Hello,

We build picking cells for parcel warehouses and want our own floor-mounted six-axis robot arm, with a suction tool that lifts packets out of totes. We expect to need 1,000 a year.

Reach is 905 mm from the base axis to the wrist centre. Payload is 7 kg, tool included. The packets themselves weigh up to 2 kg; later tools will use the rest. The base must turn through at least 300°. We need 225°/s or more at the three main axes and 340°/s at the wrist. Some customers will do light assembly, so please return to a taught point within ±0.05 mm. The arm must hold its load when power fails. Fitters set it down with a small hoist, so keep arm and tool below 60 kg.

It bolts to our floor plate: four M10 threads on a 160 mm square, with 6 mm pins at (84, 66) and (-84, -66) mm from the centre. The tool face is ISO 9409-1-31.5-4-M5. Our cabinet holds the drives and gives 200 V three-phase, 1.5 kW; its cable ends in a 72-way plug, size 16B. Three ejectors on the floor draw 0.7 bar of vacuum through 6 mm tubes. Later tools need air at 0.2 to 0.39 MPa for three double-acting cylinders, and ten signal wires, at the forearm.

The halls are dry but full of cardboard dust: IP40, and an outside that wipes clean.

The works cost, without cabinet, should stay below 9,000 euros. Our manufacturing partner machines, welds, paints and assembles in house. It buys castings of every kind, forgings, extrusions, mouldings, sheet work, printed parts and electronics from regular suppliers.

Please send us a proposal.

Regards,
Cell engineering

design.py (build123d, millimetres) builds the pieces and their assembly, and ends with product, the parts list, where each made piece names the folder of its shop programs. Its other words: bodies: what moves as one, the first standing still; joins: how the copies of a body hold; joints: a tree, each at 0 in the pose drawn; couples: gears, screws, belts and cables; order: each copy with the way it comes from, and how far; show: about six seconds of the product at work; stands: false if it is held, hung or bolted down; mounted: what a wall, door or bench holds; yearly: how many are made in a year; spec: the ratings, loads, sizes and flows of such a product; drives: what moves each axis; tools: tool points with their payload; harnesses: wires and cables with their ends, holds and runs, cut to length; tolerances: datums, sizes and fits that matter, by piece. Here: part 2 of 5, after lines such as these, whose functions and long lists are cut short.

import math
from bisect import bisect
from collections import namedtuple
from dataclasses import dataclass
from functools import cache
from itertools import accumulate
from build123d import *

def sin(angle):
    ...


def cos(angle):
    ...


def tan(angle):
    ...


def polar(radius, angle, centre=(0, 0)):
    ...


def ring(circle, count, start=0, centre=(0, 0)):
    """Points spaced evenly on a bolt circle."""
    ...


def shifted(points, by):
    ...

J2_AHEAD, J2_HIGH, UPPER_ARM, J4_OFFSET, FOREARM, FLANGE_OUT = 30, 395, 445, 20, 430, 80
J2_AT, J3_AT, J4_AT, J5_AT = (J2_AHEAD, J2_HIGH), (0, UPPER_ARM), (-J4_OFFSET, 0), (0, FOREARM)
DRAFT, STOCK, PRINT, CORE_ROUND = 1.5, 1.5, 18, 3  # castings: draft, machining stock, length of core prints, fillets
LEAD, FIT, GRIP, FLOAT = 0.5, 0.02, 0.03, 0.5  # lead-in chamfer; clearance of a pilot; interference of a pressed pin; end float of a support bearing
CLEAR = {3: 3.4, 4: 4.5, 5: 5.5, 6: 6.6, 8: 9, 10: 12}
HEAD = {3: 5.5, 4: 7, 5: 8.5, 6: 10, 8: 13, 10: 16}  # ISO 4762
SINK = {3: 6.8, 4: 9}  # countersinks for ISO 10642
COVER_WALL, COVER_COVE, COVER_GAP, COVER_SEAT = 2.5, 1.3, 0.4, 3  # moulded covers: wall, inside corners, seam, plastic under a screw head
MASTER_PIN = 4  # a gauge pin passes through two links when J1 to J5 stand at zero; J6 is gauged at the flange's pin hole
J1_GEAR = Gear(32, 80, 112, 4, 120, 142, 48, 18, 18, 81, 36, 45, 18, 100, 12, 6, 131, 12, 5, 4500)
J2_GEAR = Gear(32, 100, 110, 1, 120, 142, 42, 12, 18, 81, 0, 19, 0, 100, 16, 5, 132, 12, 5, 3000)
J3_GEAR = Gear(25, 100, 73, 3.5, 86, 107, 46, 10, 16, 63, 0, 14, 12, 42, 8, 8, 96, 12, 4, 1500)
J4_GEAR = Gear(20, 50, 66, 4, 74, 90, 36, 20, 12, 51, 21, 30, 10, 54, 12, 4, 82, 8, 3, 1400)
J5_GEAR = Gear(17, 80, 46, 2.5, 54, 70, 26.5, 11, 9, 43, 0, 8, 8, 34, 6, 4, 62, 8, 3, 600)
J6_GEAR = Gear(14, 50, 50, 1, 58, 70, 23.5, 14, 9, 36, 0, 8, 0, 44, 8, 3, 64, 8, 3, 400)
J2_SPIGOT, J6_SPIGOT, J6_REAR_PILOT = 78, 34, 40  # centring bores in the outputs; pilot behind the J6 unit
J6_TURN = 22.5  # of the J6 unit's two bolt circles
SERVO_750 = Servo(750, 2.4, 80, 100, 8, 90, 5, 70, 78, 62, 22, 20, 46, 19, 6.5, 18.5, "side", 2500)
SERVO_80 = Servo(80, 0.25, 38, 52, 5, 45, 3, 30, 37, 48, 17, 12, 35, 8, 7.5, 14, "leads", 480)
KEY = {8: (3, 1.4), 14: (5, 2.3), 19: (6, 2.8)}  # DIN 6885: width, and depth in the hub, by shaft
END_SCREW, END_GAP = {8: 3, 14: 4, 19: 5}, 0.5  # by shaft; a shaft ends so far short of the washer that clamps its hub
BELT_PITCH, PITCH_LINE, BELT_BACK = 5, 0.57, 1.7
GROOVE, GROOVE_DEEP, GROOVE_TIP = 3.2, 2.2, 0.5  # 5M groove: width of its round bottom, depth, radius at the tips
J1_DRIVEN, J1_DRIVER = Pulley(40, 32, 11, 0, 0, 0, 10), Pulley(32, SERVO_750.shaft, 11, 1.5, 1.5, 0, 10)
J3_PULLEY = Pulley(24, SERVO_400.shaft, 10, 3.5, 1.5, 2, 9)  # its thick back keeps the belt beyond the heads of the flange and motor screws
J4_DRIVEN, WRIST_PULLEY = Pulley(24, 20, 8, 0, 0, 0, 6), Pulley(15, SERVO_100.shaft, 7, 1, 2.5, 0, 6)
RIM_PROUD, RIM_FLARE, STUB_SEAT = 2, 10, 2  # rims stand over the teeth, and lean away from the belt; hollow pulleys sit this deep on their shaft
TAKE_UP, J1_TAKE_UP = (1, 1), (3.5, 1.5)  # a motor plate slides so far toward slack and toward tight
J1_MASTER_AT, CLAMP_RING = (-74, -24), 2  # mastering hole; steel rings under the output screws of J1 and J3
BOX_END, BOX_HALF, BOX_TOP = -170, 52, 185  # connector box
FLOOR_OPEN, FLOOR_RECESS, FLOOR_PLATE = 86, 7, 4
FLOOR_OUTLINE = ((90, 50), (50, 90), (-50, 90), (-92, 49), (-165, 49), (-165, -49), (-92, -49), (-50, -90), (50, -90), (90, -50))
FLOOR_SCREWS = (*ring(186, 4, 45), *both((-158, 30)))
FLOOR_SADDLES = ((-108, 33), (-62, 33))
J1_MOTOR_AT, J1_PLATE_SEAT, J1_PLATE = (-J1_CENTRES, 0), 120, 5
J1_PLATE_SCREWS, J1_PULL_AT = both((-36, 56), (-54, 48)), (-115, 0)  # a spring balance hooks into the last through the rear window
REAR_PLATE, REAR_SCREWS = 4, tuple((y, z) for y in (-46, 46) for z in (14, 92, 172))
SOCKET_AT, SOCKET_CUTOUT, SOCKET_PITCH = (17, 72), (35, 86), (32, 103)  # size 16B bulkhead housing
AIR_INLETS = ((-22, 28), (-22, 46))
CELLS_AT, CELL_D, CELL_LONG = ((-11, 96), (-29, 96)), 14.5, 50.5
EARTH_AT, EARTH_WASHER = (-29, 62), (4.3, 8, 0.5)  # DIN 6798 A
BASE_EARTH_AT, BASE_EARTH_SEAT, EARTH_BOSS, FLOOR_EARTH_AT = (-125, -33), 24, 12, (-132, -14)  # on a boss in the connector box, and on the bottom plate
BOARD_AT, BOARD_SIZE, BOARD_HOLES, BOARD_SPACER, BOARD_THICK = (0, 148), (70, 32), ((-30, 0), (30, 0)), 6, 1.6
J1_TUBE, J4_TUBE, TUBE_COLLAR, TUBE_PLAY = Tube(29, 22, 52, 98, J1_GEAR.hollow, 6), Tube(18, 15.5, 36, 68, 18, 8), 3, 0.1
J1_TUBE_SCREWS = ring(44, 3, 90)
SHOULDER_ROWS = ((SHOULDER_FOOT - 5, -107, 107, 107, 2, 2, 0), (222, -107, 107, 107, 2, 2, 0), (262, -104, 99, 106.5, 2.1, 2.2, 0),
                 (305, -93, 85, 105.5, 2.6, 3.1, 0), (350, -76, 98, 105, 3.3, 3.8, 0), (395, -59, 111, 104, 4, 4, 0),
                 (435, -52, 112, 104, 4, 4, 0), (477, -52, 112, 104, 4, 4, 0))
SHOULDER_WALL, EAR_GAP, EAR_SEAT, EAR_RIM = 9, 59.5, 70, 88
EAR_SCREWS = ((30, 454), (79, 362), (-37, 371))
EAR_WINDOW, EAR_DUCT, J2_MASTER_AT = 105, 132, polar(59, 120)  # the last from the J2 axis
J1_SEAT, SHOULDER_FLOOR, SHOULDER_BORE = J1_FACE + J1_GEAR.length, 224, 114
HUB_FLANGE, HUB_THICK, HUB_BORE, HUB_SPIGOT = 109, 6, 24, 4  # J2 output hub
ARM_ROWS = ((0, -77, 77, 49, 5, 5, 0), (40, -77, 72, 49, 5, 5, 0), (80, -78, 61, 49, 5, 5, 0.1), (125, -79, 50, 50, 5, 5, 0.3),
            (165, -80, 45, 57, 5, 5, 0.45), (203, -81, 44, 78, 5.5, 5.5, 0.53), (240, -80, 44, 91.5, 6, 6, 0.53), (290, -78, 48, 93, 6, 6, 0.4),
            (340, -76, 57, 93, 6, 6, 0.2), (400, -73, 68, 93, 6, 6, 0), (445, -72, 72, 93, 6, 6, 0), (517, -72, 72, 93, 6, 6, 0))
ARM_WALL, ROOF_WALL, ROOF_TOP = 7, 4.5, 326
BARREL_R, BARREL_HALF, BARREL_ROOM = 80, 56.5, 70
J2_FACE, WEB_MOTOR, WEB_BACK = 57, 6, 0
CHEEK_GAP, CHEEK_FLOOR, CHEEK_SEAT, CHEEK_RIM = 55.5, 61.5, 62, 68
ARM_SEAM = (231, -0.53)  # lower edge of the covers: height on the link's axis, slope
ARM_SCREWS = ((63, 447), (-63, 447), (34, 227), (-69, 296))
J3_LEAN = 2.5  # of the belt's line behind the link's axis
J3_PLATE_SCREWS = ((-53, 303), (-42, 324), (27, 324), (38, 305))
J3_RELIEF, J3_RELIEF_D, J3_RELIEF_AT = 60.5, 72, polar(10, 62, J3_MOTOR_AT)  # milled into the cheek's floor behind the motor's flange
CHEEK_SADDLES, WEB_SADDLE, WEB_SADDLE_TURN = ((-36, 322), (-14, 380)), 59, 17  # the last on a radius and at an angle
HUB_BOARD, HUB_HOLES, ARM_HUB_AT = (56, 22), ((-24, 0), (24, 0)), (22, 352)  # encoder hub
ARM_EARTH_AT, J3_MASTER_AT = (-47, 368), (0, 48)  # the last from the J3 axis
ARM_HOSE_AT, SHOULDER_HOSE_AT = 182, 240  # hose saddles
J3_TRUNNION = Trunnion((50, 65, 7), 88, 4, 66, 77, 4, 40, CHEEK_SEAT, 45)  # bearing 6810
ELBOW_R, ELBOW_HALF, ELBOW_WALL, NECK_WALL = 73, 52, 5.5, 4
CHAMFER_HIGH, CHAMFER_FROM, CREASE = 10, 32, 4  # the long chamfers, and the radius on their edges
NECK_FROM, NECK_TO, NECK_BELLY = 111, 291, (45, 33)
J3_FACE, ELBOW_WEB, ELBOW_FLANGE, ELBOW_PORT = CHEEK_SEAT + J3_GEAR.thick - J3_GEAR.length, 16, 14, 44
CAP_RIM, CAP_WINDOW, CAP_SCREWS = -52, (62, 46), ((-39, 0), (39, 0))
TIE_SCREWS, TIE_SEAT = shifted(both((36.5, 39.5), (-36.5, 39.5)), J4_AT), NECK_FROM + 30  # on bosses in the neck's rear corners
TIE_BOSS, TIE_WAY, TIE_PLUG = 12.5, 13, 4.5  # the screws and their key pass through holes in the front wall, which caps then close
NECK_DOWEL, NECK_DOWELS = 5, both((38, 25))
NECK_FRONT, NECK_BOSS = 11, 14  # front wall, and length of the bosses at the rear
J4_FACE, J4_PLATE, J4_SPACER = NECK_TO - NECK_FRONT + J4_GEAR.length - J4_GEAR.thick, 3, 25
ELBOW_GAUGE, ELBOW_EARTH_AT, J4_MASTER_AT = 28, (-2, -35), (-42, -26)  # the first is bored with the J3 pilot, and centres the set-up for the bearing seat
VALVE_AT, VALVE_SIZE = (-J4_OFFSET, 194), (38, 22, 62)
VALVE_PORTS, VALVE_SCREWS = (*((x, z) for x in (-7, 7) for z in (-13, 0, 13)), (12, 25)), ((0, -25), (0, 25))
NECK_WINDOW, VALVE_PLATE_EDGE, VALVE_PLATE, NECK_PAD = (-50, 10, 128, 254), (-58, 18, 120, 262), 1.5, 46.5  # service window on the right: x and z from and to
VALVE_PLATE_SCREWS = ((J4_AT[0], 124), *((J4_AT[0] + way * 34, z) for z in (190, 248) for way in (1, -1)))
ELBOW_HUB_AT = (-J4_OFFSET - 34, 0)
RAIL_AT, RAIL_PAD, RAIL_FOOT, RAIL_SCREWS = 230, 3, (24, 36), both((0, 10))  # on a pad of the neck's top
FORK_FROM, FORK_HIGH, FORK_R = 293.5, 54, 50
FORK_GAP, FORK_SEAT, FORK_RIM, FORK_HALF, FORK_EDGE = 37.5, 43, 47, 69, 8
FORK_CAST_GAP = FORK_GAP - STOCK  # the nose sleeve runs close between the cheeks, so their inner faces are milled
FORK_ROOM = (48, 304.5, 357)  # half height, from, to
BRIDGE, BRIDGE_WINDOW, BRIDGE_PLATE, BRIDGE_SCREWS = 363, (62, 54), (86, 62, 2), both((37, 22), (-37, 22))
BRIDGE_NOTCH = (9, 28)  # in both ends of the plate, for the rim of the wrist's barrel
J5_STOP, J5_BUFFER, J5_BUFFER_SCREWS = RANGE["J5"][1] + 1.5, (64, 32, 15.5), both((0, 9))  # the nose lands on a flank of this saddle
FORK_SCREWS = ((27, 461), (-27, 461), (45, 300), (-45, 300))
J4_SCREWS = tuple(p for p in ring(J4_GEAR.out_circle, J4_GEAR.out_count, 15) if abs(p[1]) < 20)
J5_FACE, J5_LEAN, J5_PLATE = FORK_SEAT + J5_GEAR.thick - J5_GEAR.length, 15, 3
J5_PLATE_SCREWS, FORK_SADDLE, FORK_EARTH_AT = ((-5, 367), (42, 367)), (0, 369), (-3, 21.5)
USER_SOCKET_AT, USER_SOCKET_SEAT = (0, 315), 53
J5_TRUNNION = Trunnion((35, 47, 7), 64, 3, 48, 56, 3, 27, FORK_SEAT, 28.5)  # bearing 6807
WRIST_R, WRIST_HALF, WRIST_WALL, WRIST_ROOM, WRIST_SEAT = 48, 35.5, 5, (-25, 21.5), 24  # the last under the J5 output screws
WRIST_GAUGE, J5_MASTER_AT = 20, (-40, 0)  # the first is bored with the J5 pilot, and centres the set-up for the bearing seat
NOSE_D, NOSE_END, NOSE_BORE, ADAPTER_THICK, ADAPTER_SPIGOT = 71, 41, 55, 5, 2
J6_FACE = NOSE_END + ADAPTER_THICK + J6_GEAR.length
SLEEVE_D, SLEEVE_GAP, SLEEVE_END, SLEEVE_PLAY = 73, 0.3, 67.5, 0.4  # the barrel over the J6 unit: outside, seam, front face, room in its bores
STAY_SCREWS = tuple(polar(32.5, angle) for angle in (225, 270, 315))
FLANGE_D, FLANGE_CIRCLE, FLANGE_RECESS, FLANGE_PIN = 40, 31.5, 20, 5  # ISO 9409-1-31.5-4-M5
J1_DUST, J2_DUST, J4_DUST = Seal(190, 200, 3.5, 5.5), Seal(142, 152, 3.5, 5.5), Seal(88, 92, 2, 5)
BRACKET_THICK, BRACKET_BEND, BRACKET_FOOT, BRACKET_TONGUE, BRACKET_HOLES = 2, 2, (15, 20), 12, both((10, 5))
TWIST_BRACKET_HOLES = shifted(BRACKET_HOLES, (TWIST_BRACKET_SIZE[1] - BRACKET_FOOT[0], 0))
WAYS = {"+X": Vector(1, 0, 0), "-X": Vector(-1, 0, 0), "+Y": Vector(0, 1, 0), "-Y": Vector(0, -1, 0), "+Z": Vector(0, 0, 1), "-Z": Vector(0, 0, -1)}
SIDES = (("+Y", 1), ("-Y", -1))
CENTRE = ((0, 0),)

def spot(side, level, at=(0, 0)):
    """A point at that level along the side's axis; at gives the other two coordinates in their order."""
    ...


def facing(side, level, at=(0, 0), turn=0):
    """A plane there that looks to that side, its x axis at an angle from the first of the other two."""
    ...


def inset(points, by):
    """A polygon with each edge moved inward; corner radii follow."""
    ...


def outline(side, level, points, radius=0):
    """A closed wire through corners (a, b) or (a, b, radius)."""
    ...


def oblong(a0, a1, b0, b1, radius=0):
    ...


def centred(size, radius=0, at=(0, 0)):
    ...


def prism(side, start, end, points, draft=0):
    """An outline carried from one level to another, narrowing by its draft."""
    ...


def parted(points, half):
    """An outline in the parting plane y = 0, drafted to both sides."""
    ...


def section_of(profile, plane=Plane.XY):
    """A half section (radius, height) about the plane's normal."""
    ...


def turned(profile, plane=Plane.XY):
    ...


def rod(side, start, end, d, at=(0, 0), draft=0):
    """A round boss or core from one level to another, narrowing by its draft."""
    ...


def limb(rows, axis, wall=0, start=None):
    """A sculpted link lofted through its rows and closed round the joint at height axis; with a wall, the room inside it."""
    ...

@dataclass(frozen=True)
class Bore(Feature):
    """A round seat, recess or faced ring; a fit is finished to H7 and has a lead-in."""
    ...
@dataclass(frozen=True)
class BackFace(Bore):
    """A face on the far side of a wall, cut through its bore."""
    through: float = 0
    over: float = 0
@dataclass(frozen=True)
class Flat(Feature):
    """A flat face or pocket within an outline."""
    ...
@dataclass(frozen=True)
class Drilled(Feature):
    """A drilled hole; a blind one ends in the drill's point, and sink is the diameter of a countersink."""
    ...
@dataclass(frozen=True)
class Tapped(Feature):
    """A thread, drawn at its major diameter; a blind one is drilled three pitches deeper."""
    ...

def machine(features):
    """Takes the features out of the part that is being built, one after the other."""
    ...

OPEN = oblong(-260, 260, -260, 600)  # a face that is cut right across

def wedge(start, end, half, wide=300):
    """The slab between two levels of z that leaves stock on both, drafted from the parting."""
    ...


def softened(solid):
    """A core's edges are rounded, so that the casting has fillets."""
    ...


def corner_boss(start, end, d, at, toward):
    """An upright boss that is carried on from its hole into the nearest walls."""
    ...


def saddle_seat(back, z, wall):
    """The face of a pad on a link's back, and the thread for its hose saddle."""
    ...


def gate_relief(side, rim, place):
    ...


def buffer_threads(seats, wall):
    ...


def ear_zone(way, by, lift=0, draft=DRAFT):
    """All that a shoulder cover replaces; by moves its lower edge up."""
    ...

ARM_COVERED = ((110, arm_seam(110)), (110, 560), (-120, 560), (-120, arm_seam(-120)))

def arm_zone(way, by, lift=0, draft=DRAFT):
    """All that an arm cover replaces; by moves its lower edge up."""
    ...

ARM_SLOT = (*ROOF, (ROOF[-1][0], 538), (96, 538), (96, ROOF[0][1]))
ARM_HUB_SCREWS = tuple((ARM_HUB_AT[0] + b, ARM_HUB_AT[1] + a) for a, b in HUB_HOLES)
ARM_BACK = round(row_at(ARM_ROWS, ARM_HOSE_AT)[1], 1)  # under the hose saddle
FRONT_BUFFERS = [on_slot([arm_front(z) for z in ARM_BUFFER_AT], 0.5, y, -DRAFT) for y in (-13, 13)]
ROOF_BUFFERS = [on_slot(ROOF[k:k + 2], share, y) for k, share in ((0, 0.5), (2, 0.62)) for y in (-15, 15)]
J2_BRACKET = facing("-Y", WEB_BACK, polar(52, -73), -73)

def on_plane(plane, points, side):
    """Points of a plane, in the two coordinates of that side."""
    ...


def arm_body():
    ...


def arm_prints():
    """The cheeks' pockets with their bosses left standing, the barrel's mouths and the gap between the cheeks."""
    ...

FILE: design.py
@cache
def arm_core():
    with BuildPart() as core:
        add(limb(ARM_ROWS, UPPER_ARM, ARM_WALL, 20))
        add(prism("+Y", -120, 120, inset(ARM_SLOT, -ROOF_WALL)), mode=Mode.SUBTRACT)
        add([prism("+Y", way * (CHEEK_RIM - 5), way * 120, inset(ARM_COVERED, -ARM_WALL)) for _, way in SIDES], mode=Mode.SUBTRACT)
        add([rod("+Y", way * 52, way * 120, 14, ARM_SCREWS[2]) for _, way in SIDES], mode=Mode.SUBTRACT)
        add(rod("+Y", WEB_BACK - STOCK, 70, 2 * BARREL_R - 3), mode=Mode.SUBTRACT)
        add(rod("-Y", WEB_BACK - STOCK, -45, 2 * BARREL_ROOM))
        add(rod("+Y", -10, WEB_MOTOR - STOCK, SERVO_750.corners))
        add(rod("+Y", 0, 30, SERVO_750.pilot - 2 * STOCK))
        add([rod(side, way * 50, way * 66, bore - 2 * STOCK, J3_AT) for (side, way), bore in zip(SIDES, (J3_GEAR.body, J3_TRUNNION.spigot))])
        add(arm_prints())
    return core.part


ARM_CUTS = (
    *(cut for side, way in SIDES for cut in (
        Flat("seat of the cover", side, way * 100, way * CHEEK_RIM, ARM_COVERED),
        Bore("face of the barrel", side, way * (BARREL_HALF + STOCK), way * BARREL_HALF, 2 * BARREL_R + 4, over=1),
        gate_relief(side, way * CHEEK_RIM, (0, UPPER_ARM + 75)),
        Tapped("cover screws", side, way * CHEEK_RIM, way * (CHEEK_RIM - 9), 4, ARM_SCREWS))),
    Bore("room for the J2 unit", "+Y", BARREL_HALF, J2_FACE - J2_GEAR.length + 6, J2_GEAR.flange + 2, over=1),
    Bore("J2 pilot", "+Y", J2_FACE - J2_GEAR.length + 6, J2_FACE - J2_GEAR.length, J2_GEAR.flange, fit=True, over=1),
    Bore("J2 motor pilot", "+Y", J2_FACE - J2_GEAR.length, WEB_MOTOR - 2, SERVO_750.pilot, fit=True, over=1),
    Tapped("J2 flange screws", "+Y", J2_FACE - J2_GEAR.length, J2_FACE - J2_GEAR.length - 10, J2_GEAR.m, ring(J2_GEAR.circle, J2_GEAR.count, 2)),
    Tapped("J2 motor screws", "+Y", J2_FACE - J2_GEAR.length, WEB_MOTOR, SERVO_750.m, ring(SERVO_750.circle, 4, 45), blind=False),
    Bore("seat of the J3 unit", "+Y", CHEEK_SEAT + STOCK, CHEEK_SEAT, J3_GEAR.flange + 1, (J3_AT,), over=1),
    Bore("J3 bore", "+Y", CHEEK_SEAT, CHEEK_GAP - 1, J3_GEAR.body, (J3_AT,), fit=True, over=1),
    Tapped("J3 flange screws", "+Y", CHEEK_SEAT, CHEEK_GAP, J3_GEAR.m, ring(J3_GEAR.circle, J3_GEAR.count, 15 - J3_LEAN, J3_AT), blind=False),
    Bore("relief for the J3 motor", "+Y", CHEEK_FLOOR + STOCK, J3_RELIEF, J3_RELIEF_D, (J3_RELIEF_AT,), over=1),
    Tapped("motor plate screws", "+Y", CHEEK_RIM, CHEEK_RIM - 8, 4, J3_PLATE_SCREWS),
    Bore("seat of the dust seal", "-Y", -BARREL_HALF, J2_DUST.seat - BARREL_HALF, J2_DUST.outside, over=1),
    Bore("back of the web", "-Y", WEB_BACK - STOCK, WEB_BACK, 2 * BARREL_ROOM - 4, over=1),
    Bore("seat of the J2 motor", "-Y", WEB_BACK, WEB_MOTOR, SERVO_750.corners + 3, over=1),
    Tapped("cable bracket screws", "-Y", WEB_BACK, WEB_BACK + 7, 3, on_plane(J2_BRACKET, BRACKET_HOLES, "-Y")),
    Tapped("saddle on the web", "-Y", WEB_BACK, WEB_BACK + 8, 4, (polar(WEB_SADDLE, WEB_SADDLE_TURN),)),
    Bore("seat of the trunnion", "-Y", -CHEEK_SEAT - STOCK, -CHEEK_SEAT, J3_TRUNNION.flange + 2, (J3_AT,), over=1),
    Bore("trunnion bore", "-Y", -CHEEK_SEAT, 1 - CHEEK_GAP, J3_TRUNNION.spigot, (J3_AT,), fit=True, over=1),
    Tapped("trunnion screws", "-Y", -CHEEK_SEAT, -CHEEK_GAP, J3_TRUNNION.m, ring(J3_TRUNNION.circle, 4, 35, J3_AT), blind=False),
    Tapped("cable saddles and earth", "-Y", -CHEEK_RIM, 9 - CHEEK_RIM, 4, (*CHEEK_SADDLES, ARM_EARTH_AT)),
    Drilled("J2 mastering hole", "-Y", WEB_BACK, WEB_BACK + 8, MASTER_PIN, (J2_MASTER_AT,), blind=True, reamed=True),
    Drilled("J3 mastering hole", "-Y", -CHEEK_FLOOR, -CHEEK_GAP, MASTER_PIN, shifted((J3_MASTER_AT,), J3_AT), reamed=True),
    Tapped("hub board screws", "-Y", -CHEEK_RIM, 8 - CHEEK_RIM, 3, ARM_HUB_SCREWS),
    *saddle_seat(ARM_BACK, ARM_HOSE_AT, ARM_WALL),
    buffer_threads(FRONT_BUFFERS, ARM_WALL + 0.5),
    buffer_threads(ROOF_BUFFERS, ROOF_WALL + 0.5),
)


def make_upper_arm():
    with BuildPart() as arm:
        add(arm_body())
        add(arm_core(), mode=Mode.SUBTRACT)
        machine(ARM_CUTS)
    return arm.part


CROWN = CHAMFER_FROM * tan(DRAFT)  # of the forearm's top and belly


def belly(z):
    return NECK_BELLY[0] + (NECK_BELLY[1] - NECK_BELLY[0]) * (z - NECK_FROM) / (NECK_TO - NECK_FROM)


def elbow_profile(y, by, end):
    """The elbow's side outline: top, round back and flaring belly, moved in by some millimetres."""
    r, corner = ELBOW_R - by, Vector(NECK_BELLY[0] - by, y, NECK_FROM)
    angle = math.degrees(math.atan2(NECK_FROM, corner.X) - math.acos(r / math.hypot(corner.X, NECK_FROM)))
    leave = spot("+Y", y, polar(r, angle))
    tip, top = leave + (corner - leave) * ((end - leave.Z) / (NECK_FROM - leave.Z)), Vector(-r, y, end)
    return Wire([Edge.make_line(top, (-r, y, 0)), Edge.make_three_point_arc((-r, y, 0), (0, y, -r), leave), Edge.make_line(leave, tip), Edge.make_line(tip, top)])


@cache
def elbow_form(wall=0, end=NECK_FROM + 8):
    half, shoulder = ELBOW_HALF - wall, CHAMFER_FROM - wall / 4
    steps = ((-half, CHAMFER_HIGH + wall * 0.6), (-shoulder, CROWN + wall), (0, wall), (shoulder, CROWN + wall), (half, CHAMFER_HIGH + wall * 0.6))
    form = Solid.make_loft([elbow_profile(y, by, end) for y, by in steps], ruled=True)
    return form.fillet(CREASE, [e for e in form.edges() if abs(e.center().Y) > 1 and e.bounding_box().size.Y < 0.01 and e.center().Z < end - 1])


@cache
def elbow_body():
    with BuildPart() as body:
        add(elbow_form())
        add(wedge(CAP_RIM, NECK_FROM, ELBOW_HALF + 1), mode=Mode.INTERSECT)
    return body.part


@cache
def elbow_prints():
    shoulder = J3_TRUNNION.bearing[1] - 5
    return (rod("+Y", J3_FACE + 2.5 + STOCK, ELBOW_HALF + PRINT, J3_GEAR.body, draft=DRAFT), rod("-Y", -35, -ELBOW_HALF - PRINT, shoulder - 2, draft=DRAFT),
            parted(oblong(-CAP_WINDOW[0] / 2, CAP_WINDOW[0] / 2, CAP_RIM - PRINT, -30, 4), CAP_WINDOW[1] / 2).moved(Pos(0, -8, 0)) & prism("+Y", -31, 14, OPEN),
            turned(((0, 80), (ELBOW_PORT / 2, 80), (ELBOW_PORT / 2, NECK_FROM + PRINT - 2), (0, NECK_FROM + PRINT)), facing("+Z", 0, J4_AT)))


@cache
def elbow_core():
    with BuildPart() as core:
        add(elbow_form(ELBOW_WALL, NECK_FROM - ELBOW_FLANGE))
        add(prism("+Z", -100, CAP_RIM + 11, centred((180, 120))), mode=Mode.SUBTRACT)
        add(rod("+Y", ELBOW_WEB - STOCK, 60, J3_GEAR.body + 15), mode=Mode.SUBTRACT)
        add(rod("-Y", -41, -60, J3_TRUNNION.bearing[1] + 13), mode=Mode.SUBTRACT)
        add(rod("+Y", 0, 40, ELBOW_GAUGE - 2 * STOCK))
        add(elbow_prints())
    return core.part


ELBOW_BRACKET = facing("+Z", NECK_FROM, (-J4_OFFSET, 17), 90)
TWIST_BRACKET = facing("-Z", NECK_FROM + BRACKET_THICK, (-J4_OFFSET, -5), -90)  # its tongue hangs down through the port
ELBOW_HUB_SCREWS = tuple((ELBOW_HUB_AT[0] + b, ELBOW_HUB_AT[1] + a) for a, b in HUB_HOLES)
ELBOW_CUTS = (
    Bore("room for the J3 unit", "+Y", ELBOW_HALF, J3_FACE + 2.5, J3_GEAR.body + 3, over=1),
    Bore("J3 pilot", "+Y", J3_FACE + 2.5, J3_FACE, J3_GEAR.output, fit=True, over=1),
    Bore("gauge bore", "+Y", J3_FACE, ELBOW_WEB - STOCK - 1, ELBOW_GAUGE, fit=True, over=1),
    Drilled("J3 output screws", "+Y", J3_FACE, ELBOW_WEB - STOCK, CLEAR[J3_GEAR.out_m], ring(J3_GEAR.out_circle, J3_GEAR.out_count)),
    Bore("bearing seat", "-Y", -ELBOW_HALF, -J3_TRUNNION.end, J3_TRUNNION.bearing[1] + FIT, fit=True, over=1),
    Bore("bearing shoulder", "-Y", -J3_TRUNNION.end, -40, J3_TRUNNION.bearing[1] - 5, over=1),
    Bore("seat of the output screws", "-Y", ELBOW_WEB - STOCK, ELBOW_WEB, J3_GEAR.out_circle + 15, over=1),
    Drilled("J3 mastering hole", "-Y", -ELBOW_HALF, ELBOW_WALL - ELBOW_HALF, MASTER_PIN, (J3_MASTER_AT,), reamed=True),
    Flat("face for the neck", "+Z", NECK_FROM + 5, NECK_FROM, OPEN),
    Tapped("tie screws", "+Z", NECK_FROM, NECK_FROM - ELBOW_FLANGE, 6, TIE_SCREWS, blind=False),
    Drilled("dowels", "+Z", NECK_FROM, NECK_FROM - 8, NECK_DOWEL - GRIP, NECK_DOWELS, blind=True, reamed=True),
    Tapped("bracket and board screws", "+Z", NECK_FROM, NECK_FROM - 7, 3, (*on_plane(ELBOW_BRACKET, BRACKET_HOLES, "+Z"), *on_plane(TWIST_BRACKET, TWIST_BRACKET_HOLES, "+Z"), *ELBOW_HUB_SCREWS)),
    Tapped("earth screw", "+Z", NECK_FROM, NECK_FROM - 9, 4, (ELBOW_EARTH_AT,)),
    Flat("seat of the cap", "-Z", CAP_RIM - 5, CAP_RIM, OPEN),
    Tapped("cap screws", "-Z", CAP_RIM, CAP_RIM + 7, 3, CAP_SCREWS),
)


def make_elbow_housing():
    with BuildPart() as elbow:
        add(elbow_body())
        add(elbow_core(), mode=Mode.SUBTRACT)
        machine(ELBOW_CUTS)
    return elbow.part


def neck_form(start, end, wall=0):
    def across(z):
        low, high = belly(z), -ELBOW_R
        half = ((low - CROWN, CHAMFER_FROM, CREASE), (low - CHAMFER_HIGH, ELBOW_HALF, CREASE), (high + CHAMFER_HIGH, ELBOW_HALF, CREASE), (high + CROWN, CHAMFER_FROM, CREASE))
        points = ((low, 0, 0), *half, (high, 0, 0), *((x, -y, r) for x, y, r in reversed(half)))
        return outline("+Z", z, [(x, y, r and CREASE) for x, y, r in inset(points, wall)])
    return Solid.make_loft([across(start), across(end)], ruled=True)


RAIL_SEAT = -ELBOW_R - RAIL_PAD


@cache
def neck_body():
    with BuildPart() as body:
        add(neck_form(NECK_FROM - 8, NECK_TO + 8))
        add(parted(oblong(RAIL_SEAT - STOCK, 3 - ELBOW_R, RAIL_AT - RAIL_FOOT[1] / 2, RAIL_AT + RAIL_FOOT[1] / 2, 1), RAIL_FOOT[0] / 2))
        add(wedge(NECK_FROM, NECK_TO, ELBOW_HALF + 1), mode=Mode.INTERSECT)
    return body.part


VALVE_PLATE_OUTLINE = oblong(*VALVE_PLATE_EDGE, 10.5)

@cache
def neck_core():
    seat, r = NECK_TO - NECK_FRONT - STOCK, J4_GEAR.body / 2 - STOCK
    with BuildPart() as core:
        add(neck_form(NECK_FROM - PRINT - 4, seat, NECK_WALL))
        add(parted(oblong(-120, 120, NECK_FROM - PRINT, 400), 60), mode=Mode.INTERSECT)
        add([prism("+Z", NECK_FROM - STOCK - 2, NECK_FROM + NECK_BOSS, centred((16, 18), 5, (x + 2.5, y + math.copysign(3, y)))) for x, y in NECK_DOWELS], mode=Mode.SUBTRACT)
        add([corner_boss(NECK_FROM - STOCK - 2, TIE_SEAT + STOCK, TIE_BOSS, (x, y), (math.copysign(30, x), math.copysign(20, y))) for x, y in TIE_SCREWS], mode=Mode.SUBTRACT)
        add(prism("+Y", -ELBOW_HALF, -NECK_PAD, inset(VALVE_PLATE_OUTLINE, -2)), mode=Mode.SUBTRACT)
        add(turned(((0, seat - 5), (r, seat - 5), (r, NECK_TO + PRINT - 3), (0, NECK_TO + PRINT)), facing("+Z", 0, J4_AT)))
    return core.part


NECK_CUTS = (
    Flat("face for the elbow", "-Z", NECK_FROM - 5, NECK_FROM, OPEN),
    Drilled("dowels", "-Z", NECK_FROM, NECK_FROM + 9, NECK_DOWEL + GRIP, NECK_DOWELS, blind=True, reamed=True),
    Drilled("tie screws", "-Z", NECK_FROM, TIE_SEAT + STOCK, CLEAR[6], TIE_SCREWS),
    Flat("front face", "+Z", NECK_TO + 5, NECK_TO, OPEN),
    Bore("J4 bore", "+Z", NECK_TO, NECK_TO - NECK_FRONT - 2, J4_GEAR.body, (J4_AT,), fit=True, over=1),
    BackFace("seat of the J4 unit", "+Z", NECK_TO - NECK_FRONT, NECK_TO - NECK_FRONT - 4, J4_GEAR.flange + 2, (J4_AT,), through=J4_GEAR.body),
    Bore("seat of the dust seal", "+Z", NECK_TO, NECK_TO - J4_DUST.seat, J4_DUST.outside, (J4_AT,), over=1),
    Bore("ways and seats of the tie screws", "+Z", NECK_TO, TIE_SEAT, TIE_WAY, TIE_SCREWS),
    Bore("heads of the J4 screws", "+Z", NECK_TO, NECK_TO - 3.5, 6, ring(J4_GEAR.circle, J4_GEAR.count, 22.5, J4_AT)),
    Drilled("J4 flange screws", "+Z", NECK_TO - 3.5, NECK_TO - NECK_FRONT, CLEAR[J4_GEAR.m], ring(J4_GEAR.circle, J4_GEAR.count, 22.5, J4_AT)),
    Drilled("J4 mastering hole", "+Z", NECK_TO, NECK_TO - 7, MASTER_PIN, shifted((J4_MASTER_AT,), J4_AT), blind=True, reamed=True),
    Flat("recess for the valve plate", "-Y", -ELBOW_HALF - 1, VALVE_PLATE - ELBOW_HALF, inset(VALVE_PLATE_OUTLINE, -0.5)),
    Flat("service window", "-Y", VALVE_PLATE - ELBOW_HALF, 1 - NECK_PAD, oblong(*NECK_WINDOW, 11)),
    Tapped("valve plate screws", "-Y", VALVE_PLATE - ELBOW_HALF, -NECK_PAD, 3, VALVE_PLATE_SCREWS, blind=False),
    Flat("seat of the hose rail", "-X", RAIL_SEAT - 3, RAIL_SEAT, OPEN),
    Tapped("hose rail screws", "-X", RAIL_SEAT, NECK_WALL + 0.5 - ELBOW_R, 4, shifted(RAIL_SCREWS, (0, RAIL_AT)), blind=False),
)


def make_forearm_neck():
    with BuildPart() as neck:
        add(neck_body())
        add(neck_core(), mode=Mode.SUBTRACT)
        machine(NECK_CUTS)
    return neck.part


def fork_profile(y, by, start):
    """The fork's side outline: a taper that ends round the J5 axis."""
    r, high = FORK_R - by, FORK_HIGH - by + (FORK_HIGH - FORK_R) * (FORK_FROM - start) / (FOREARM - FORK_FROM)
    angle = math.degrees(math.atan2(start - FOREARM, high) + math.acos(r / math.hypot(high, FOREARM - start)))
    low, top = spot("+Y", y, polar(r, angle, J5_AT)), spot("+Y", y, polar(r, 180 - angle, J5_AT))
    return Wire([Edge.make_line((-high, y, start), top), Edge.make_three_point_arc(top, (0, y, FOREARM + r), low), Edge.make_line(low, (high, y, start)), Edge.make_line((high, y, start), (-high, y, start))])


FORK_SLOT = oblong(-FORK_HIGH - PRINT, FORK_HIGH + PRINT, BRIDGE + STOCK, FOREARM + FORK_R + PRINT)


@cache
def fork_body():
    edge, rear = FORK_RIM + STOCK, FORK_FROM - STOCK
    slope = edge * tan(DRAFT)
    return Solid.make_loft([fork_profile(-edge, 0, rear), fork_profile(0, -slope, rear - slope), fork_profile(edge, 0, rear)], ruled=True)


@cache
def fork_prints():
    high, start, end = FORK_ROOM
    bores = [rod(side, way * 30, way * (FORK_RIM + PRINT), d - 2 * STOCK, J5_AT, DRAFT) for (side, way), d in zip(SIDES, (J5_GEAR.body, J5_TRUNNION.spigot))]
    windows = [prism(side, way * 40, way * (FORK_RIM + PRINT), oblong(-high, high, start, end, 4), DRAFT) for side, way in SIDES]
    return (parted(FORK_SLOT, FORK_CAST_GAP), *bores, *windows)


@cache
def fork_core():
    high, start, end = FORK_ROOM
    with BuildPart() as core:
        add(prism("+Y", -40, 40, oblong(-high, high, start, end, 4)))
        add(prism("+Z", end - 5, BRIDGE + 8, centred(BRIDGE_WINDOW, 6)))
        add(fork_prints())
    return core.part


FORK_BRACKET = facing("+Z", FORK_ROOM[1], (0, -13), -90)
FORK_CUTS = (
    Flat("rear face", "-Z", FORK_FROM - 5, FORK_FROM, OPEN),
    Bore("J4 pilot", "-Z", FORK_FROM, J4_FACE, J4_GEAR.output, fit=True, over=1),
    Bore("recess for the cable tube", "-Z", J4_FACE, J4_FACE + TUBE_COLLAR, J4_TUBE.collar + 1, over=1),
    Drilled("seat of the cable tube", "-Z", J4_FACE + TUBE_COLLAR, FORK_ROOM[1], J4_TUBE.seat, CENTRE),
    Drilled("J4 output screws", "-Z", J4_FACE, FORK_ROOM[1], CLEAR[J4_GEAR.out_m], J4_SCREWS),
    Tapped("cable bracket screws", "-Z", J4_FACE, FORK_ROOM[1], 3, on_plane(FORK_BRACKET, BRACKET_HOLES, "+Z"), blind=False),
    Tapped("earth screw", "-Z", J4_FACE, FORK_ROOM[1], 4, (FORK_EARTH_AT,), blind=False),
    Drilled("J4 mastering hole", "-Z", FORK_FROM, FORK_ROOM[1], MASTER_PIN, (J4_MASTER_AT,), reamed=True),
    Flat("seat of the bridge plate", "+Z", BRIDGE + 4, BRIDGE, oblong(-75, 75, -BRIDGE_PLATE[1] / 2 - 1, BRIDGE_PLATE[1] / 2 + 1)),
    Flat("inner faces of the cheeks", "+Z", FOREARM + FORK_R + 4, BRIDGE + STOCK, oblong(-75, 75, -FORK_GAP, FORK_GAP)),
    Bore("seats of the J4 screws", "+Z", FORK_ROOM[1], FORK_ROOM[1] - 0.5, 8, J4_SCREWS, over=1),
    Bore("seat of the earth screw", "+Z", FORK_ROOM[1], FORK_ROOM[1] - 0.5, 10, (FORK_EARTH_AT,), over=1),
    Tapped("bridge plate screws", "+Z", BRIDGE, FORK_ROOM[2], 3, BRIDGE_SCREWS, blind=False),
    *(cut for side, way in SIDES for cut in (
        Flat("seat of the cover", side, way * (FORK_RIM + 4), way * FORK_RIM, OPEN),
        Bore("seat in the cheek", side, way * FORK_RIM, way * FORK_SEAT, J5_GEAR.flange + 1, (J5_AT,), over=1),
        Tapped("cover screws", side, way * FORK_RIM, way * (FORK_RIM - 6), 3, FORK_SCREWS))),
    Bore("J5 bore", "+Y", FORK_SEAT, FORK_CAST_GAP - 1, J5_GEAR.body, (J5_AT,), fit=True, over=1),
    Tapped("J5 flange screws", "+Y", FORK_SEAT, FORK_CAST_GAP, J5_GEAR.m, ring(J5_GEAR.circle, J5_GEAR.count, J5_LEAN, J5_AT), blind=False),
    Tapped("motor plate screws", "+Y", FORK_RIM, FORK_CAST_GAP, 4, J5_PLATE_SCREWS, blind=False),
    Bore("trunnion bore", "-Y", -FORK_SEAT, 1 - FORK_CAST_GAP, J5_TRUNNION.spigot, (J5_AT,), fit=True, over=1),
    Tapped("trunnion screws", "-Y", -FORK_SEAT, -FORK_CAST_GAP, J5_TRUNNION.m, ring(J5_TRUNNION.circle, 4, 45, J5_AT), blind=False),
    Tapped("cable saddle", "-Y", -FORK_RIM, -FORK_CAST_GAP, 4, (FORK_SADDLE,), blind=False),
    Drilled("J5 mastering hole", "-Y", -FORK_RIM, -FORK_CAST_GAP, MASTER_PIN, shifted((J5_MASTER_AT,), J5_AT), reamed=True),
    Bore("seat of the user socket", "-X", -USER_SOCKET_SEAT - 2.5, -USER_SOCKET_SEAT, 23, (USER_SOCKET_AT,)),
    Tapped("user socket", "-X", -USER_SOCKET_SEAT, -FORK_ROOM[0] + 1, 14, (USER_SOCKET_AT,), blind=False, fine=1),
)


def make_wrist_fork():
    with BuildPart() as fork:
        add(fork_body())
        add(fork_core(), mode=Mode.SUBTRACT)
        machine(FORK_CUTS)
    return fork.part


@cache
def wrist_body():
    edge = WRIST_HALF + STOCK
    with BuildPart() as body:
        add(turned(((0, -edge), (WRIST_R - 3, -edge), (WRIST_R - 1, 3 - edge), (WRIST_R, 0), (WRIST_R - 1, edge - 3), (WRIST_R - 3, edge), (0, edge)), facing("+Y", 0, turn=90)))
        add(rod("+Z", 0, NOSE_END + 8, NOSE_D - 0.4))
        add(wedge(-WRIST_R - 5, NOSE_END, edge + 1), mode=Mode.INTERSECT)
    return body.part


@cache
def wrist_prints():
    half = SERVO_80.frame / 2 + 1.5
    return (rod("-Y", -15, -WRIST_HALF - PRINT, J5_TRUNNION.bearing[1] - 6, draft=DRAFT), parted(oblong(-half - 1, half + 1, 20, NOSE_END + PRINT, 3), WRIST_ROOM[1]))


@cache
def wrist_core():
    with BuildPart() as core:
        add(softened(rod("+Y", *WRIST_ROOM, 2 * (WRIST_R - WRIST_WALL))))
        add(prism("+Z", NOSE_END - 11, 60, centred((120, 120))), mode=Mode.SUBTRACT)
        add(wrist_prints())
    return core.part


WRIST_CUTS = (
    *(Flat("side face", side, way * (WRIST_HALF + 4), way * WRIST_HALF, OPEN) for side, way in SIDES),
    Bore("room for the J5 unit", "+Y", WRIST_HALF, J5_FACE + 2, J5_GEAR.body + 2, over=1),
    Bore("J5 pilot", "+Y", J5_FACE + 2, J5_FACE, J5_GEAR.output, fit=True, over=1),
    Bore("gauge bore", "+Y", J5_FACE, WRIST_ROOM[1] - 1, WRIST_GAUGE, fit=True, over=1),
    Drilled("J5 output screws", "+Y", J5_FACE, WRIST_ROOM[1], CLEAR[J5_GEAR.out_m], ring(J5_GEAR.out_circle, J5_GEAR.out_count)),
    Bore("bearing seat", "-Y", -WRIST_HALF, -J5_TRUNNION.end, J5_TRUNNION.bearing[1] + FIT, fit=True, over=1),
    Bore("bearing shoulder", "-Y", -J5_TRUNNION.end, WRIST_ROOM[0] + 1, J5_TRUNNION.bearing[1] - 3.5, over=1),
    Bore("seat of the output screws", "-Y", WRIST_ROOM[1], WRIST_SEAT, J5_GEAR.out_circle + 8, over=1),
    Drilled("J5 mastering hole", "-Y", -WRIST_HALF, 7 - WRIST_HALF, MASTER_PIN, (J5_MASTER_AT,), blind=True, reamed=True),
    Flat("nose face", "+Z", NOSE_END + 5, NOSE_END, OPEN),
    Bore("adapter pilot", "+Z", NOSE_END, NOSE_END - ADAPTER_SPIGOT - 0.5, NOSE_BORE, fit=True, over=1),
    Tapped("J6 flange screws", "+Z", NOSE_END, NOSE_END - 7.5, J6_GEAR.m, ring(J6_GEAR.circle, J6_GEAR.count, J6_TURN)),
)


def make_wrist_housing():
    with BuildPart() as wrist:
        add(wrist_body())
        add(wrist_core(), mode=Mode.SUBTRACT)
        machine(WRIST_CUTS)
    return wrist.part


# ================================================================ moulded covers
# Each is an outer body, less the room that the mould's core forms, less the pins of its cavity.
Moulding = namedtuple("Moulding", "side rim outer room pins")


def moulding(side, rim, outer, room, screws, m):
    out, bore = sum(WAYS[side]), HEAD[m] + 1
    bosses = [rod(side, rim - 2 * out, rim + 40 * out, bore + 3.2, p, -1) for p in screws]
    pin = ((0, -1), (CLEAR[m] / 2 - 0.02, -1), (CLEAR[m] / 2 + 0.06, COVER_SEAT), (bore / 2, COVER_SEAT), (bore / 2 + 40 * tan(1), 40), (0, 40))
    return Moulding(side, rim, outer, room.cut(*bosses), [turned(pin, facing(side, rim, p, 23)) for p in screws])


def coved(room):
    """Rounds the inside corner in which a cover's lower wall meets its skin."""
    skin, rim = room.faces().filter_by(GeomType.BSPLINE).sort_by(SortBy.AREA)[-1], room.bounding_box().min.Y
    return room.solid().fillet(COVER_COVE, [edge for edge in skin.edges() if edge.center().Y > rim + 1])


def cover(mould):
    with BuildPart() as shell:
        add(mould.outer)
        add(mould.room, mode=Mode.SUBTRACT)
        add(mould.pins, mode=Mode.SUBTRACT)
    return shell.part


@cache
def shoulder_moulding():
    outer = limb(SHOULDER_ROWS, J2_HIGH) & ear_zone(1, COVER_GAP)
    return moulding("+Y", EAR_RIM, outer, coved(limb(SHOULDER_ROWS, J2_HIGH, COVER_WALL, 300) & ear_zone(1, COVER_GAP + COVER_WALL, -1)), EAR_SCREWS, 4)


@cache
def arm_moulding():
    outer = limb(ARM_ROWS, UPPER_ARM) & arm_zone(1, COVER_GAP)
    return moulding("+Y", CHEEK_RIM, outer, coved(limb(ARM_ROWS, UPPER_ARM, COVER_WALL, 180) & arm_zone(1, COVER_GAP + COVER_WALL, -1)), ARM_SCREWS, 4)


@cache
def fork_moulding():
    def form(wall):
        knee, top = FORK_HALF - FORK_EDGE - wall * 0.4, FORK_HALF - wall
        steps = [(y, wall + by, (y - FORK_RIM) * tan(DRAFT)) for y, by in ((FORK_RIM - bool(wall), 0), (knee, 0), (top, FORK_EDGE - wall * 0.6))]
        solid = Solid.make_loft([fork_profile(y, by + lean, FORK_FROM + wall + lean) for y, by, lean in steps], ruled=True)
        creases = [e for e in solid.edges() if e.bounding_box().size.Y < 0.01 and e.center().Y > FORK_RIM + 1 and e.center().Z > FORK_FROM + 10]
        return solid.fillet(CREASE + 1 - wall, creases)
    room = form(COVER_WALL)
    rear = [edge for edge in room.edges() if edge.bounding_box().max.Z < FORK_FROM + 2 * COVER_WALL and edge.center().Y > FORK_RIM + 1]
    return moulding("+Y", FORK_RIM, form(0), room.fillet(COVER_COVE, rear), FORK_SCREWS, 3)


@cache
def cap_moulding():
    def zone(wall):
        return prism("+Z", CAP_RIM + bool(wall), -90, centred((160, 2 * (ELBOW_HALF - wall - 0.2))), 2)
    return moulding("-Z", CAP_RIM, elbow_form() & zone(0), elbow_form(COVER_WALL) & zone(COVER_WALL), CAP_SCREWS, 3)


@cache
def make_left_shoulder_cover():
    return cover(shoulder_moulding())


def make_right_shoulder_cover():
    with BuildPart() as right:
        add(make_left_shoulder_cover().mirror(Plane.XZ))
    return right.part


@cache
def make_left_arm_cover():
    return cover(arm_moulding())


def make_right_arm_cover():
    with BuildPart() as right:
        add(make_left_arm_cover().mirror(Plane.XZ))
    return right.part


def make_fork_cover():
    return cover(fork_moulding())


def make_elbow_cap():
    return cover(cap_moulding())


def nose_flank(x):
    """The height above the bridge plate at which the wrist's nose meets its buffer."""
    return FOREARM - BRIDGE - BRIDGE_PLATE[2] - (SLEEVE_D / 2 - x * cos(J5_STOP)) / sin(J5_STOP)


J5_BUFFER_SEAT = 4  # rubber under the screws' heads


def make_j5_buffer():  # a saddle of hard rubber that takes the nose at either end of J5
    long, wide, high = J5_BUFFER
    crest = (high - nose_flank(0)) / (nose_flank(1) - nose_flank(0))
    half = ((long / 2, 0), (long / 2, nose_flank(long / 2)), (crest, high))
    with BuildPart() as saddle:
        add(prism("+Y", -wide / 2, wide / 2, (*half, *((-x, z) for x, z in reversed(half)))))
        add(prism("+Z", 0, high, centred((long, wide), 2), 2), mode=Mode.INTERSECT)
        add([rod("+Z", high + 1, J5_BUFFER_SEAT, 8, p, 2) for p in J5_BUFFER_SCREWS], mode=Mode.SUBTRACT)
        add([rod("+Z", high, -1, CLEAR[3] + 0.4, p, 1) for p in J5_BUFFER_SCREWS], mode=Mode.SUBTRACT)
    return saddle.part


# ================================================================ turned pieces
def eased(*profile):
    """A half section; a third number chamfers that corner."""
    points = []
    for k, (r, z, *chamfer) in enumerate(profile):
        here = Vector(r, z)
        neighbours = (Vector(profile[k - 1][:2]), Vector(profile[(k + 1) % len(profile)][:2]))
        points += [tuple(here + (p - here).normalized() * chamfer[0])[:2] for p in neighbours] if chamfer else [(r, z)]
    return tuple(points)


def lathe_piece(profile, features=()):
    with BuildPart() as piece:
        revolve(section_of(profile), Axis.Z)
        machine(features)
    return piece.part


HUB_SEAT = EAR_SEAT - J2_FACE
HUB_PROFILE = eased((HUB_BORE / 2, -HUB_SPIGOT), ((J2_SPIGOT - FIT) / 2, -HUB_SPIGOT, 1), ((J2_SPIGOT - FIT) / 2, HUB_SEAT),
                    (HUB_FLANGE / 2, HUB_SEAT), (HUB_FLANGE / 2, HUB_SEAT + HUB_THICK, 0.3), (HUB_BORE / 2, HUB_SEAT + HUB_THICK, LEAD))
HUB_CUTS = (Drilled("output screws", "+Z", HUB_SEAT + HUB_THICK, HUB_SEAT, CLEAR[J2_GEAR.out_m], ring(J2_GEAR.out_circle, J2_GEAR.out_count)),)


def make_j2_output_hub():  # centres the J2 output in the left ear, and lies under its screws
    return lathe_piece(HUB_PROFILE, HUB_CUTS)


def trunnion_profile(t, gap):
    """The gear unit opposite locates the joint, so the bearing floats on this journal."""
    journal, tip = (t.bearing[0] - FIT) / 2, t.end - t.seat
    shoulder = tip + t.bearing[2] + FLOAT
    return eased((t.bore / 2, tip, 1), (journal, tip, LEAD), (journal, shoulder), (journal + 2, shoulder), (journal + 2, gap - t.seat),
                 ((t.spigot - FIT) / 2, gap - t.seat, LEAD), ((t.spigot - FIT) / 2, 0), (t.flange / 2, 0), (t.flange / 2, t.thick, LEAD), (t.bore / 2, t.thick, 2))


def trunnion_cuts(t):
    return (Drilled("screws", "+Z", t.thick, 0, CLEAR[t.m], ring(t.circle, 4)),)


def make_j3_trunnion():
    return lathe_piece(trunnion_profile(J3_TRUNNION, CHEEK_GAP), trunnion_cuts(J3_TRUNNION))


def make_j5_trunnion():
    return lathe_piece(trunnion_profile(J5_TRUNNION, FORK_GAP), trunnion_cuts(J5_TRUNNION))


ADAPTER_PROFILE = eased((SERVO_80.pilot / 2, -ADAPTER_SPIGOT, LEAD), ((NOSE_BORE - FIT) / 2, -ADAPTER_SPIGOT, LEAD), ((NOSE_BORE - FIT) / 2, 0), (J6_GEAR.flange / 2, 0), (J6_GEAR.flange / 2, ADAPTER_THICK, 0.3),
                        (J6_REAR_PILOT / 2, ADAPTER_THICK, 0.3), (J6_REAR_PILOT / 2, ADAPTER_THICK - 2), (SERVO_80.pilot / 2, ADAPTER_THICK - 2))
ADAPTER_CUTS = (Drilled("flange screws", "+Z", ADAPTER_THICK, 0, CLEAR[J6_GEAR.m], ring(J6_GEAR.circle, J6_GEAR.count, J6_TURN)),
                Tapped("motor screws", "+Z", ADAPTER_THICK, -ADAPTER_SPIGOT, SERVO_80.m, ring(SERVO_80.circle, 4, 45), blind=False))


def make_j6_adapter():
    return lathe_piece(ADAPTER_PROFILE, ADAPTER_CUTS)


SLEEVE_SEAT = NOSE_END + ADAPTER_THICK + J6_GEAR.thick  # on the J6 unit's flange
SLEEVE_RING, SLEEVE_SKIRT = SLEEVE_END - SLEEVE_SEAT, NOSE_END + SLEEVE_GAP - SLEEVE_SEAT
SLEEVE_SCREWS, SLEEVE_SCREW_SEAT = ring(J6_GEAR.circle, J6_GEAR.count, J6_TURN), SLEEVE_RING - J6_GEAR.m  # the J6 flange screws' heads lie flush in its front face
SLEEVE_PROFILE = eased(((J6_GEAR.flange + SLEEVE_PLAY) / 2, SLEEVE_SKIRT), (SLEEVE_D / 2, SLEEVE_SKIRT, 0.3), (SLEEVE_D / 2, SLEEVE_RING, 0.6), ((J6_GEAR.body + SLEEVE_PLAY) / 2, SLEEVE_RING),
                       ((J6_GEAR.body + SLEEVE_PLAY) / 2, 0, 0.3), ((J6_GEAR.flange + SLEEVE_PLAY) / 2, 0))
SLEEVE_CUTS = (Bore("heads of the flange screws", "+Z", SLEEVE_RING, SLEEVE_SCREW_SEAT, 6, SLEEVE_SCREWS),
               Drilled("flange screws", "+Z", SLEEVE_SCREW_SEAT, 0, CLEAR[J6_GEAR.m], SLEEVE_SCREWS),
               Tapped("hose stay screws", "+Z", SLEEVE_RING, 0, 3, STAY_SCREWS, blind=False))


def make_nose_sleeve():
    return lathe_piece(SLEEVE_PROFILE, SLEEVE_CUTS)


FLANGE_THICK, FLANGE_SCREWS = FLANGE_OUT - J6_FACE, ring(J6_GEAR.out_circle, J6_GEAR.out_count, J6_TURN)
FLANGE_FOOT, FLANGE_FOOT_D, FLANGE_SEAT = 4, 54, 2  # the output screws' heads are sunk in the foot, which leaves a tool the whole pilot
FLANGE_PROFILE = eased((0, -2), ((J6_SPIGOT - FIT) / 2, -2, LEAD), ((J6_SPIGOT - FIT) / 2, 0), (FLANGE_FOOT_D / 2, 0), (FLANGE_FOOT_D / 2, FLANGE_FOOT, 0.3), (FLANGE_D / 2, FLANGE_FOOT),
                       (FLANGE_D / 2, FLANGE_THICK, LEAD), (FLANGE_RECESS / 2, FLANGE_THICK, 0.3), (FLANGE_RECESS / 2, FLANGE_THICK - 6), (0, FLANGE_THICK - 6))
FLANGE_CUTS = (Bore("room for the output screws", "+Z", FLANGE_THICK, FLANGE_SEAT, 6, FLANGE_SCREWS),
               Drilled("output screws", "+Z", FLANGE_SEAT, 0, CLEAR[J6_GEAR.out_m], FLANGE_SCREWS),
               Drilled("pin hole", "+Z", FLANGE_THICK, FLANGE_THICK - 7, FLANGE_PIN, ring(FLANGE_CIRCLE, 1), blind=True, reamed=True),
               Tapped("tool screws", "+Z", FLANGE_THICK, FLANGE_THICK - 7, 5, ring(FLANGE_CIRCLE, 4, 45)))  # blind, as the gear's grease lies behind


def make_tool_flange():  # ISO 9409-1-31.5-4-M5
    return lathe_piece(FLANGE_PROFILE, FLANGE_CUTS)


def tube_profile(t):
    """The J1 tube's seat lies under its collar, in the gear unit; the J4 tube's above it, in the fork."""
    outside, bore, collar, seat, top = t.outside / 2, t.bore / 2, t.collar / 2, (t.seat - TUBE_PLAY) / 2, TUBE_COLLAR + t.seat_long
    if t == J1_TUBE:
        head = ((outside, -t.seat_long), (seat, -t.seat_long, LEAD), (seat, 0), (collar, 0), (collar, TUBE_COLLAR, LEAD), (bore, TUBE_COLLAR, 1.5))
    else:
        head = ((outside, 0), (collar, 0), (collar, TUBE_COLLAR, LEAD), (seat, TUBE_COLLAR), (seat, top, 0.3), (bore, top, 0.5))
    return eased((bore, -t.long, 0.5), (outside, -t.long, 0.3), *head)


J1_TUBE_PROFILE, J4_TUBE_PROFILE = tube_profile(J1_TUBE), tube_profile(J4_TUBE)
J1_BRACKET = facing("+Z", J1_SEAT + TUBE_COLLAR, (0, -J1_TUBE.bore / 2 - 1), -90)  # it stands on the collar, at the edge of the bore
J1_TUBE_CUTS = (Drilled("screws", "+Z", TUBE_COLLAR, 0, CLEAR[3], (*J1_TUBE_SCREWS, *on_plane(J1_BRACKET, BRACKET_HOLES, "+Z"))),)


def make_j1_cable_tube():
    return lathe_piece(J1_TUBE_PROFILE, J1_TUBE_CUTS)


def make_j4_cable_tube():
    return lathe_piece(J4_TUBE_PROFILE)


def tip_radius(p):
    return round(p.teeth * BELT_PITCH / math.tau - PITCH_LINE, 2)


def pulley_length(p):
    return p.face + (p.back or {J1_DRIVEN: 5, J4_DRIVEN: 4}[p])


def shaft_length(p):
    """The length of a keyed shaft in its pulley."""
    return pulley_length(p) - p.spigot - END_GAP


def pulley_profile(p):
    """z runs from the end that seats on the shaft to the free end of the teeth."""
    r, long, bore = tip_radius(p), pulley_length(p), p.bore / 2
    if p.rim:
        return eased((bore, 0, 0.3), (r + RIM_PROUD, 0), (r + RIM_PROUD, p.back - RIM_PROUD * tan(RIM_FLARE)), (r, p.back), (r, long), (bore, long))
    stub = (J1_GEAR if p == J1_DRIVEN else J4_GEAR).shaft / 2
    return eased((bore, STUB_SEAT), (stub, STUB_SEAT), (stub, 0, LEAD), (r, 0, LEAD), (r, long, LEAD), (bore, long))


def stub_screws(gear):
    return ring((gear.hollow + gear.shaft) / 2, 6)


def pulley_cuts(p):
    return () if p.rim else (Drilled("shaft screws", "+Z", pulley_length(p), STUB_SEAT, 3.2, stub_screws(J1_GEAR if p == J1_DRIVEN else J4_GEAR)),)


def groove(p):
    """The groove on +x, as the edges that bound it: a tip radius, the round bottom, and the other tip radius."""
    r = tip_radius(p)
    bottom, reach, apart = Vector(r - GROOVE_DEEP + GROOVE / 2, 0), r - GROOVE_TIP, GROOVE / 2 + GROOVE_TIP
    tip = Vector(polar(reach, math.degrees(math.acos((reach ** 2 + bottom.X ** 2 - apart ** 2) / (2 * reach * bottom.X)))))
    land, flank = tip * (r / reach), tip + (bottom - tip) * (GROOVE_TIP / apart)
    upper = (land, tip + (land + flank - tip * 2).normalized() * GROOVE_TIP, flank)
    lower = [Vector(v.X, -v.Y) for v in reversed(upper)]
    return [Edge.make_three_point_arc(*arc) for arc in (upper, (flank, (r - GROOVE_DEEP, 0), lower[0]), lower)]


def pulley(p):  # grooves for a 5M belt
    long, edges = pulley_length(p), groove(p)
    first, last, out = edges[0] @ 0, edges[-1] @ 1, Vector(1, 0)
    gap = Face(Wire([*edges, *Wire.make_polygon([last, last + out, first + out, first], close=False).edges()]))
    with BuildPart() as wheel:
        revolve(section_of(pulley_profile(p)), Axis.Z)
        with BuildSketch(Plane.XY.offset(long)):
            with PolarLocations(0, p.teeth):
                add(gap)
        extrude(amount=-p.face, mode=Mode.SUBTRACT)
        if p.rim:
            wide, deep = KEY[p.bore]
            with BuildSketch():
                Rectangle(p.bore / 2 + deep, wide, align=(Align.MIN, Align.CENTER))
            extrude(amount=long, mode=Mode.SUBTRACT)
        machine(pulley_cuts(p))
    return wheel.part


def make_j1_gear_pulley():
    return pulley(J1_DRIVEN)


def make_j1_motor_pulley():
    return pulley(J1_DRIVER)


def make_j3_pulley():
    return pulley(J3_PULLEY)


def make_j4_gear_pulley():
    return pulley(J4_DRIVEN)


def make_wrist_pulley():
    return pulley(WRIST_PULLEY)


def rim_cuts(p):
    """Under the covers, the end screws are sunk."""
    m = END_SCREW[p.bore]
    return (Drilled("end screw", "+Z", p.rim, -p.spigot, CLEAR[m], CENTRE, sink=SINK.get(m, 0)),)


def rim_profile(p):
    r, spigot = tip_radius(p), p.bore / 2 - 0.05
    return eased((0, -p.spigot), (spigot, -p.spigot, 0.3), (spigot, 0), (r, 0), (r + RIM_PROUD, RIM_PROUD * tan(RIM_FLARE)), (r + RIM_PROUD, p.rim), (0, p.rim))


def make_j3_pulley_rim():  # the outer rim, whose thick middle is the shaft's end washer
    return lathe_piece(rim_profile(J3_PULLEY), rim_cuts(J3_PULLEY))


# ================================================================ sheet pieces, all lying on z = 0
def pulley_rim(p):  # the outer rim
    with BuildPart() as rim:
        with BuildSketch():
            Circle(tip_radius(p) + RIM_PROUD)
        extrude(amount=p.rim)
        machine(rim_cuts(p))
    return rim.part

def make_j1_pulley_rim():  # an end washer clamps it to the pulley
    return pulley_rim(J1_DRIVER)


def make_wrist_pulley_rim():  # thick enough to be the shaft's end washer too
    return pulley_rim(WRIST_PULLEY)


def plate(points, thick, holes=(), slots=(), windows=(), tapped=()):
    """holes: (diameter, places); slots: (screw, places, angle toward the gear unit, travel), which let a motor slide to tension its belt."""
    with BuildPart() as sheet:
        with BuildSketch():
            add(Face(outline("+Z", 0, points)))
            for d, places in holes:
                with Locations(*places):
                    Circle(d / 2, mode=Mode.SUBTRACT)
            for m, places, angle, (slack, tight) in slots:
                with Locations(*shifted(places, polar((tight - slack) / 2, angle))):
                    SlotCenterToCenter(slack + tight, CLEAR[m], rotation=angle, mode=Mode.SUBTRACT)
            for window in windows:
                add(Face(outline("+Z", 0, window)), mode=Mode.SUBTRACT)
        extrude(amount=thick)
        machine(tapped)
    return sheet.part


def tapped_sheet(thick, *threads):
    return tuple(Tapped(name, "+Z", thick, 0, m, places, blind=False, fine=fine[0] if fine else 0) for name, m, places, *fine in threads)


FLOOR_TAPS = tapped_sheet(FLOOR_PLATE, ("cable saddles and earth", 4, (*FLOOR_SADDLES, FLOOR_EARTH_AT)))


def make_bottom_plate():
    return plate([(*p, 10.5) for p in FLOOR_OUTLINE], FLOOR_PLATE, [(CLEAR[4], FLOOR_SCREWS)], tapped=FLOOR_TAPS)


SOCKET_SCREWS, BOARD_SCREWS = tuple(p[:2] for p in centred(SOCKET_PITCH, 0, SOCKET_AT)), shifted(BOARD_HOLES, BOARD_AT)
REAR_TAPS = tapped_sheet(REAR_PLATE, ("socket, cell clips and earth", 4, (*SOCKET_SCREWS, *CELLS_AT, EARTH_AT)), ("board spacers", 3, BOARD_SCREWS), ("air inlets", 12, AIR_INLETS, 1))


def make_connector_plate():
    return plate(oblong(-BOX_HALF, BOX_HALF, 7, BOX_TOP - 5, 5), REAR_PLATE, [(CLEAR[4], REAR_SCREWS)], windows=[centred(SOCKET_CUTOUT, 2, SOCKET_AT)], tapped=REAR_TAPS)


BRIDGE_TAPS = tapped_sheet(BRIDGE_PLATE[2], ("buffer screws", 3, J5_BUFFER_SCREWS))


def make_bridge_plate():
    (long, wide, thick), (deep, across) = BRIDGE_PLATE, BRIDGE_NOTCH
    quarter = ((long / 2, wide / 2, 4), (long / 2, across / 2, 1.5), (long / 2 - deep, across / 2, 3))
    end = (*quarter, *((x, -y, r) for x, y, r in reversed(quarter)))
    return plate((*end, *((-x, -y, r) for x, y, r in end)), thick, [(CLEAR[3], BRIDGE_SCREWS)], tapped=BRIDGE_TAPS)


def clamp_ring(g, wide):  # spreads the load of the output screws' heads on the casting
    with BuildPart() as washer:
        with BuildSketch():
            Circle((g.out_circle + wide) / 2)
            Circle((g.out_circle - wide) / 2, mode=Mode.SUBTRACT)
            with PolarLocations(g.out_circle / 2, g.out_count):
                Circle(CLEAR[g.out_m] / 2, mode=Mode.SUBTRACT)
        extrude(amount=CLAMP_RING)
    return washer.part


def make_j1_clamp_ring():
    return clamp_ring(J1_GEAR, 13)


def make_j3_clamp_ring():
    return clamp_ring(J3_GEAR, 14)


def make_valve_plate():
    return plate(VALVE_PLATE_OUTLINE, VALVE_PLATE, [(CLEAR[3], VALVE_PLATE_SCREWS), (CLEAR[4], shifted(VALVE_SCREWS, VALVE_AT)), (9, shifted(VALVE_PORTS, VALVE_AT))])


def motor_screws(servo, at, turn=0):
    return ring(servo.circle, 4, 45 + turn, at)


PILOT_PLAY = 0.3  # of a motor's pilot in a laser-cut plate
J1_PLATE_TAPS = tapped_sheet(J1_PLATE, ("motor screws", SERVO_750.m, motor_screws(SERVO_750, J1_MOTOR_AT)))


def make_j1_motor_plate():
    edge = ((-29, 36, 8), (-26, 46, 8), (-26, 64, 6), (-42, 64, 8), (-64, 53, 7), (-68, 40, 3), (-111, 40, 6), (-111, 11, 3), (-122, 5, 3))
    holes = [(SERVO_750.pilot + PILOT_PLAY, [J1_MOTOR_AT]), (5, [J1_PULL_AT])]
    return plate((*edge, *((x, -y, r) for x, y, r in reversed(edge))), J1_PLATE, holes, [(6, J1_PLATE_SCREWS, 0, J1_TAKE_UP)], tapped=J1_PLATE_TAPS)


J3_MOTOR_TURN = math.degrees(math.atan(ARM_SEAM[1]))
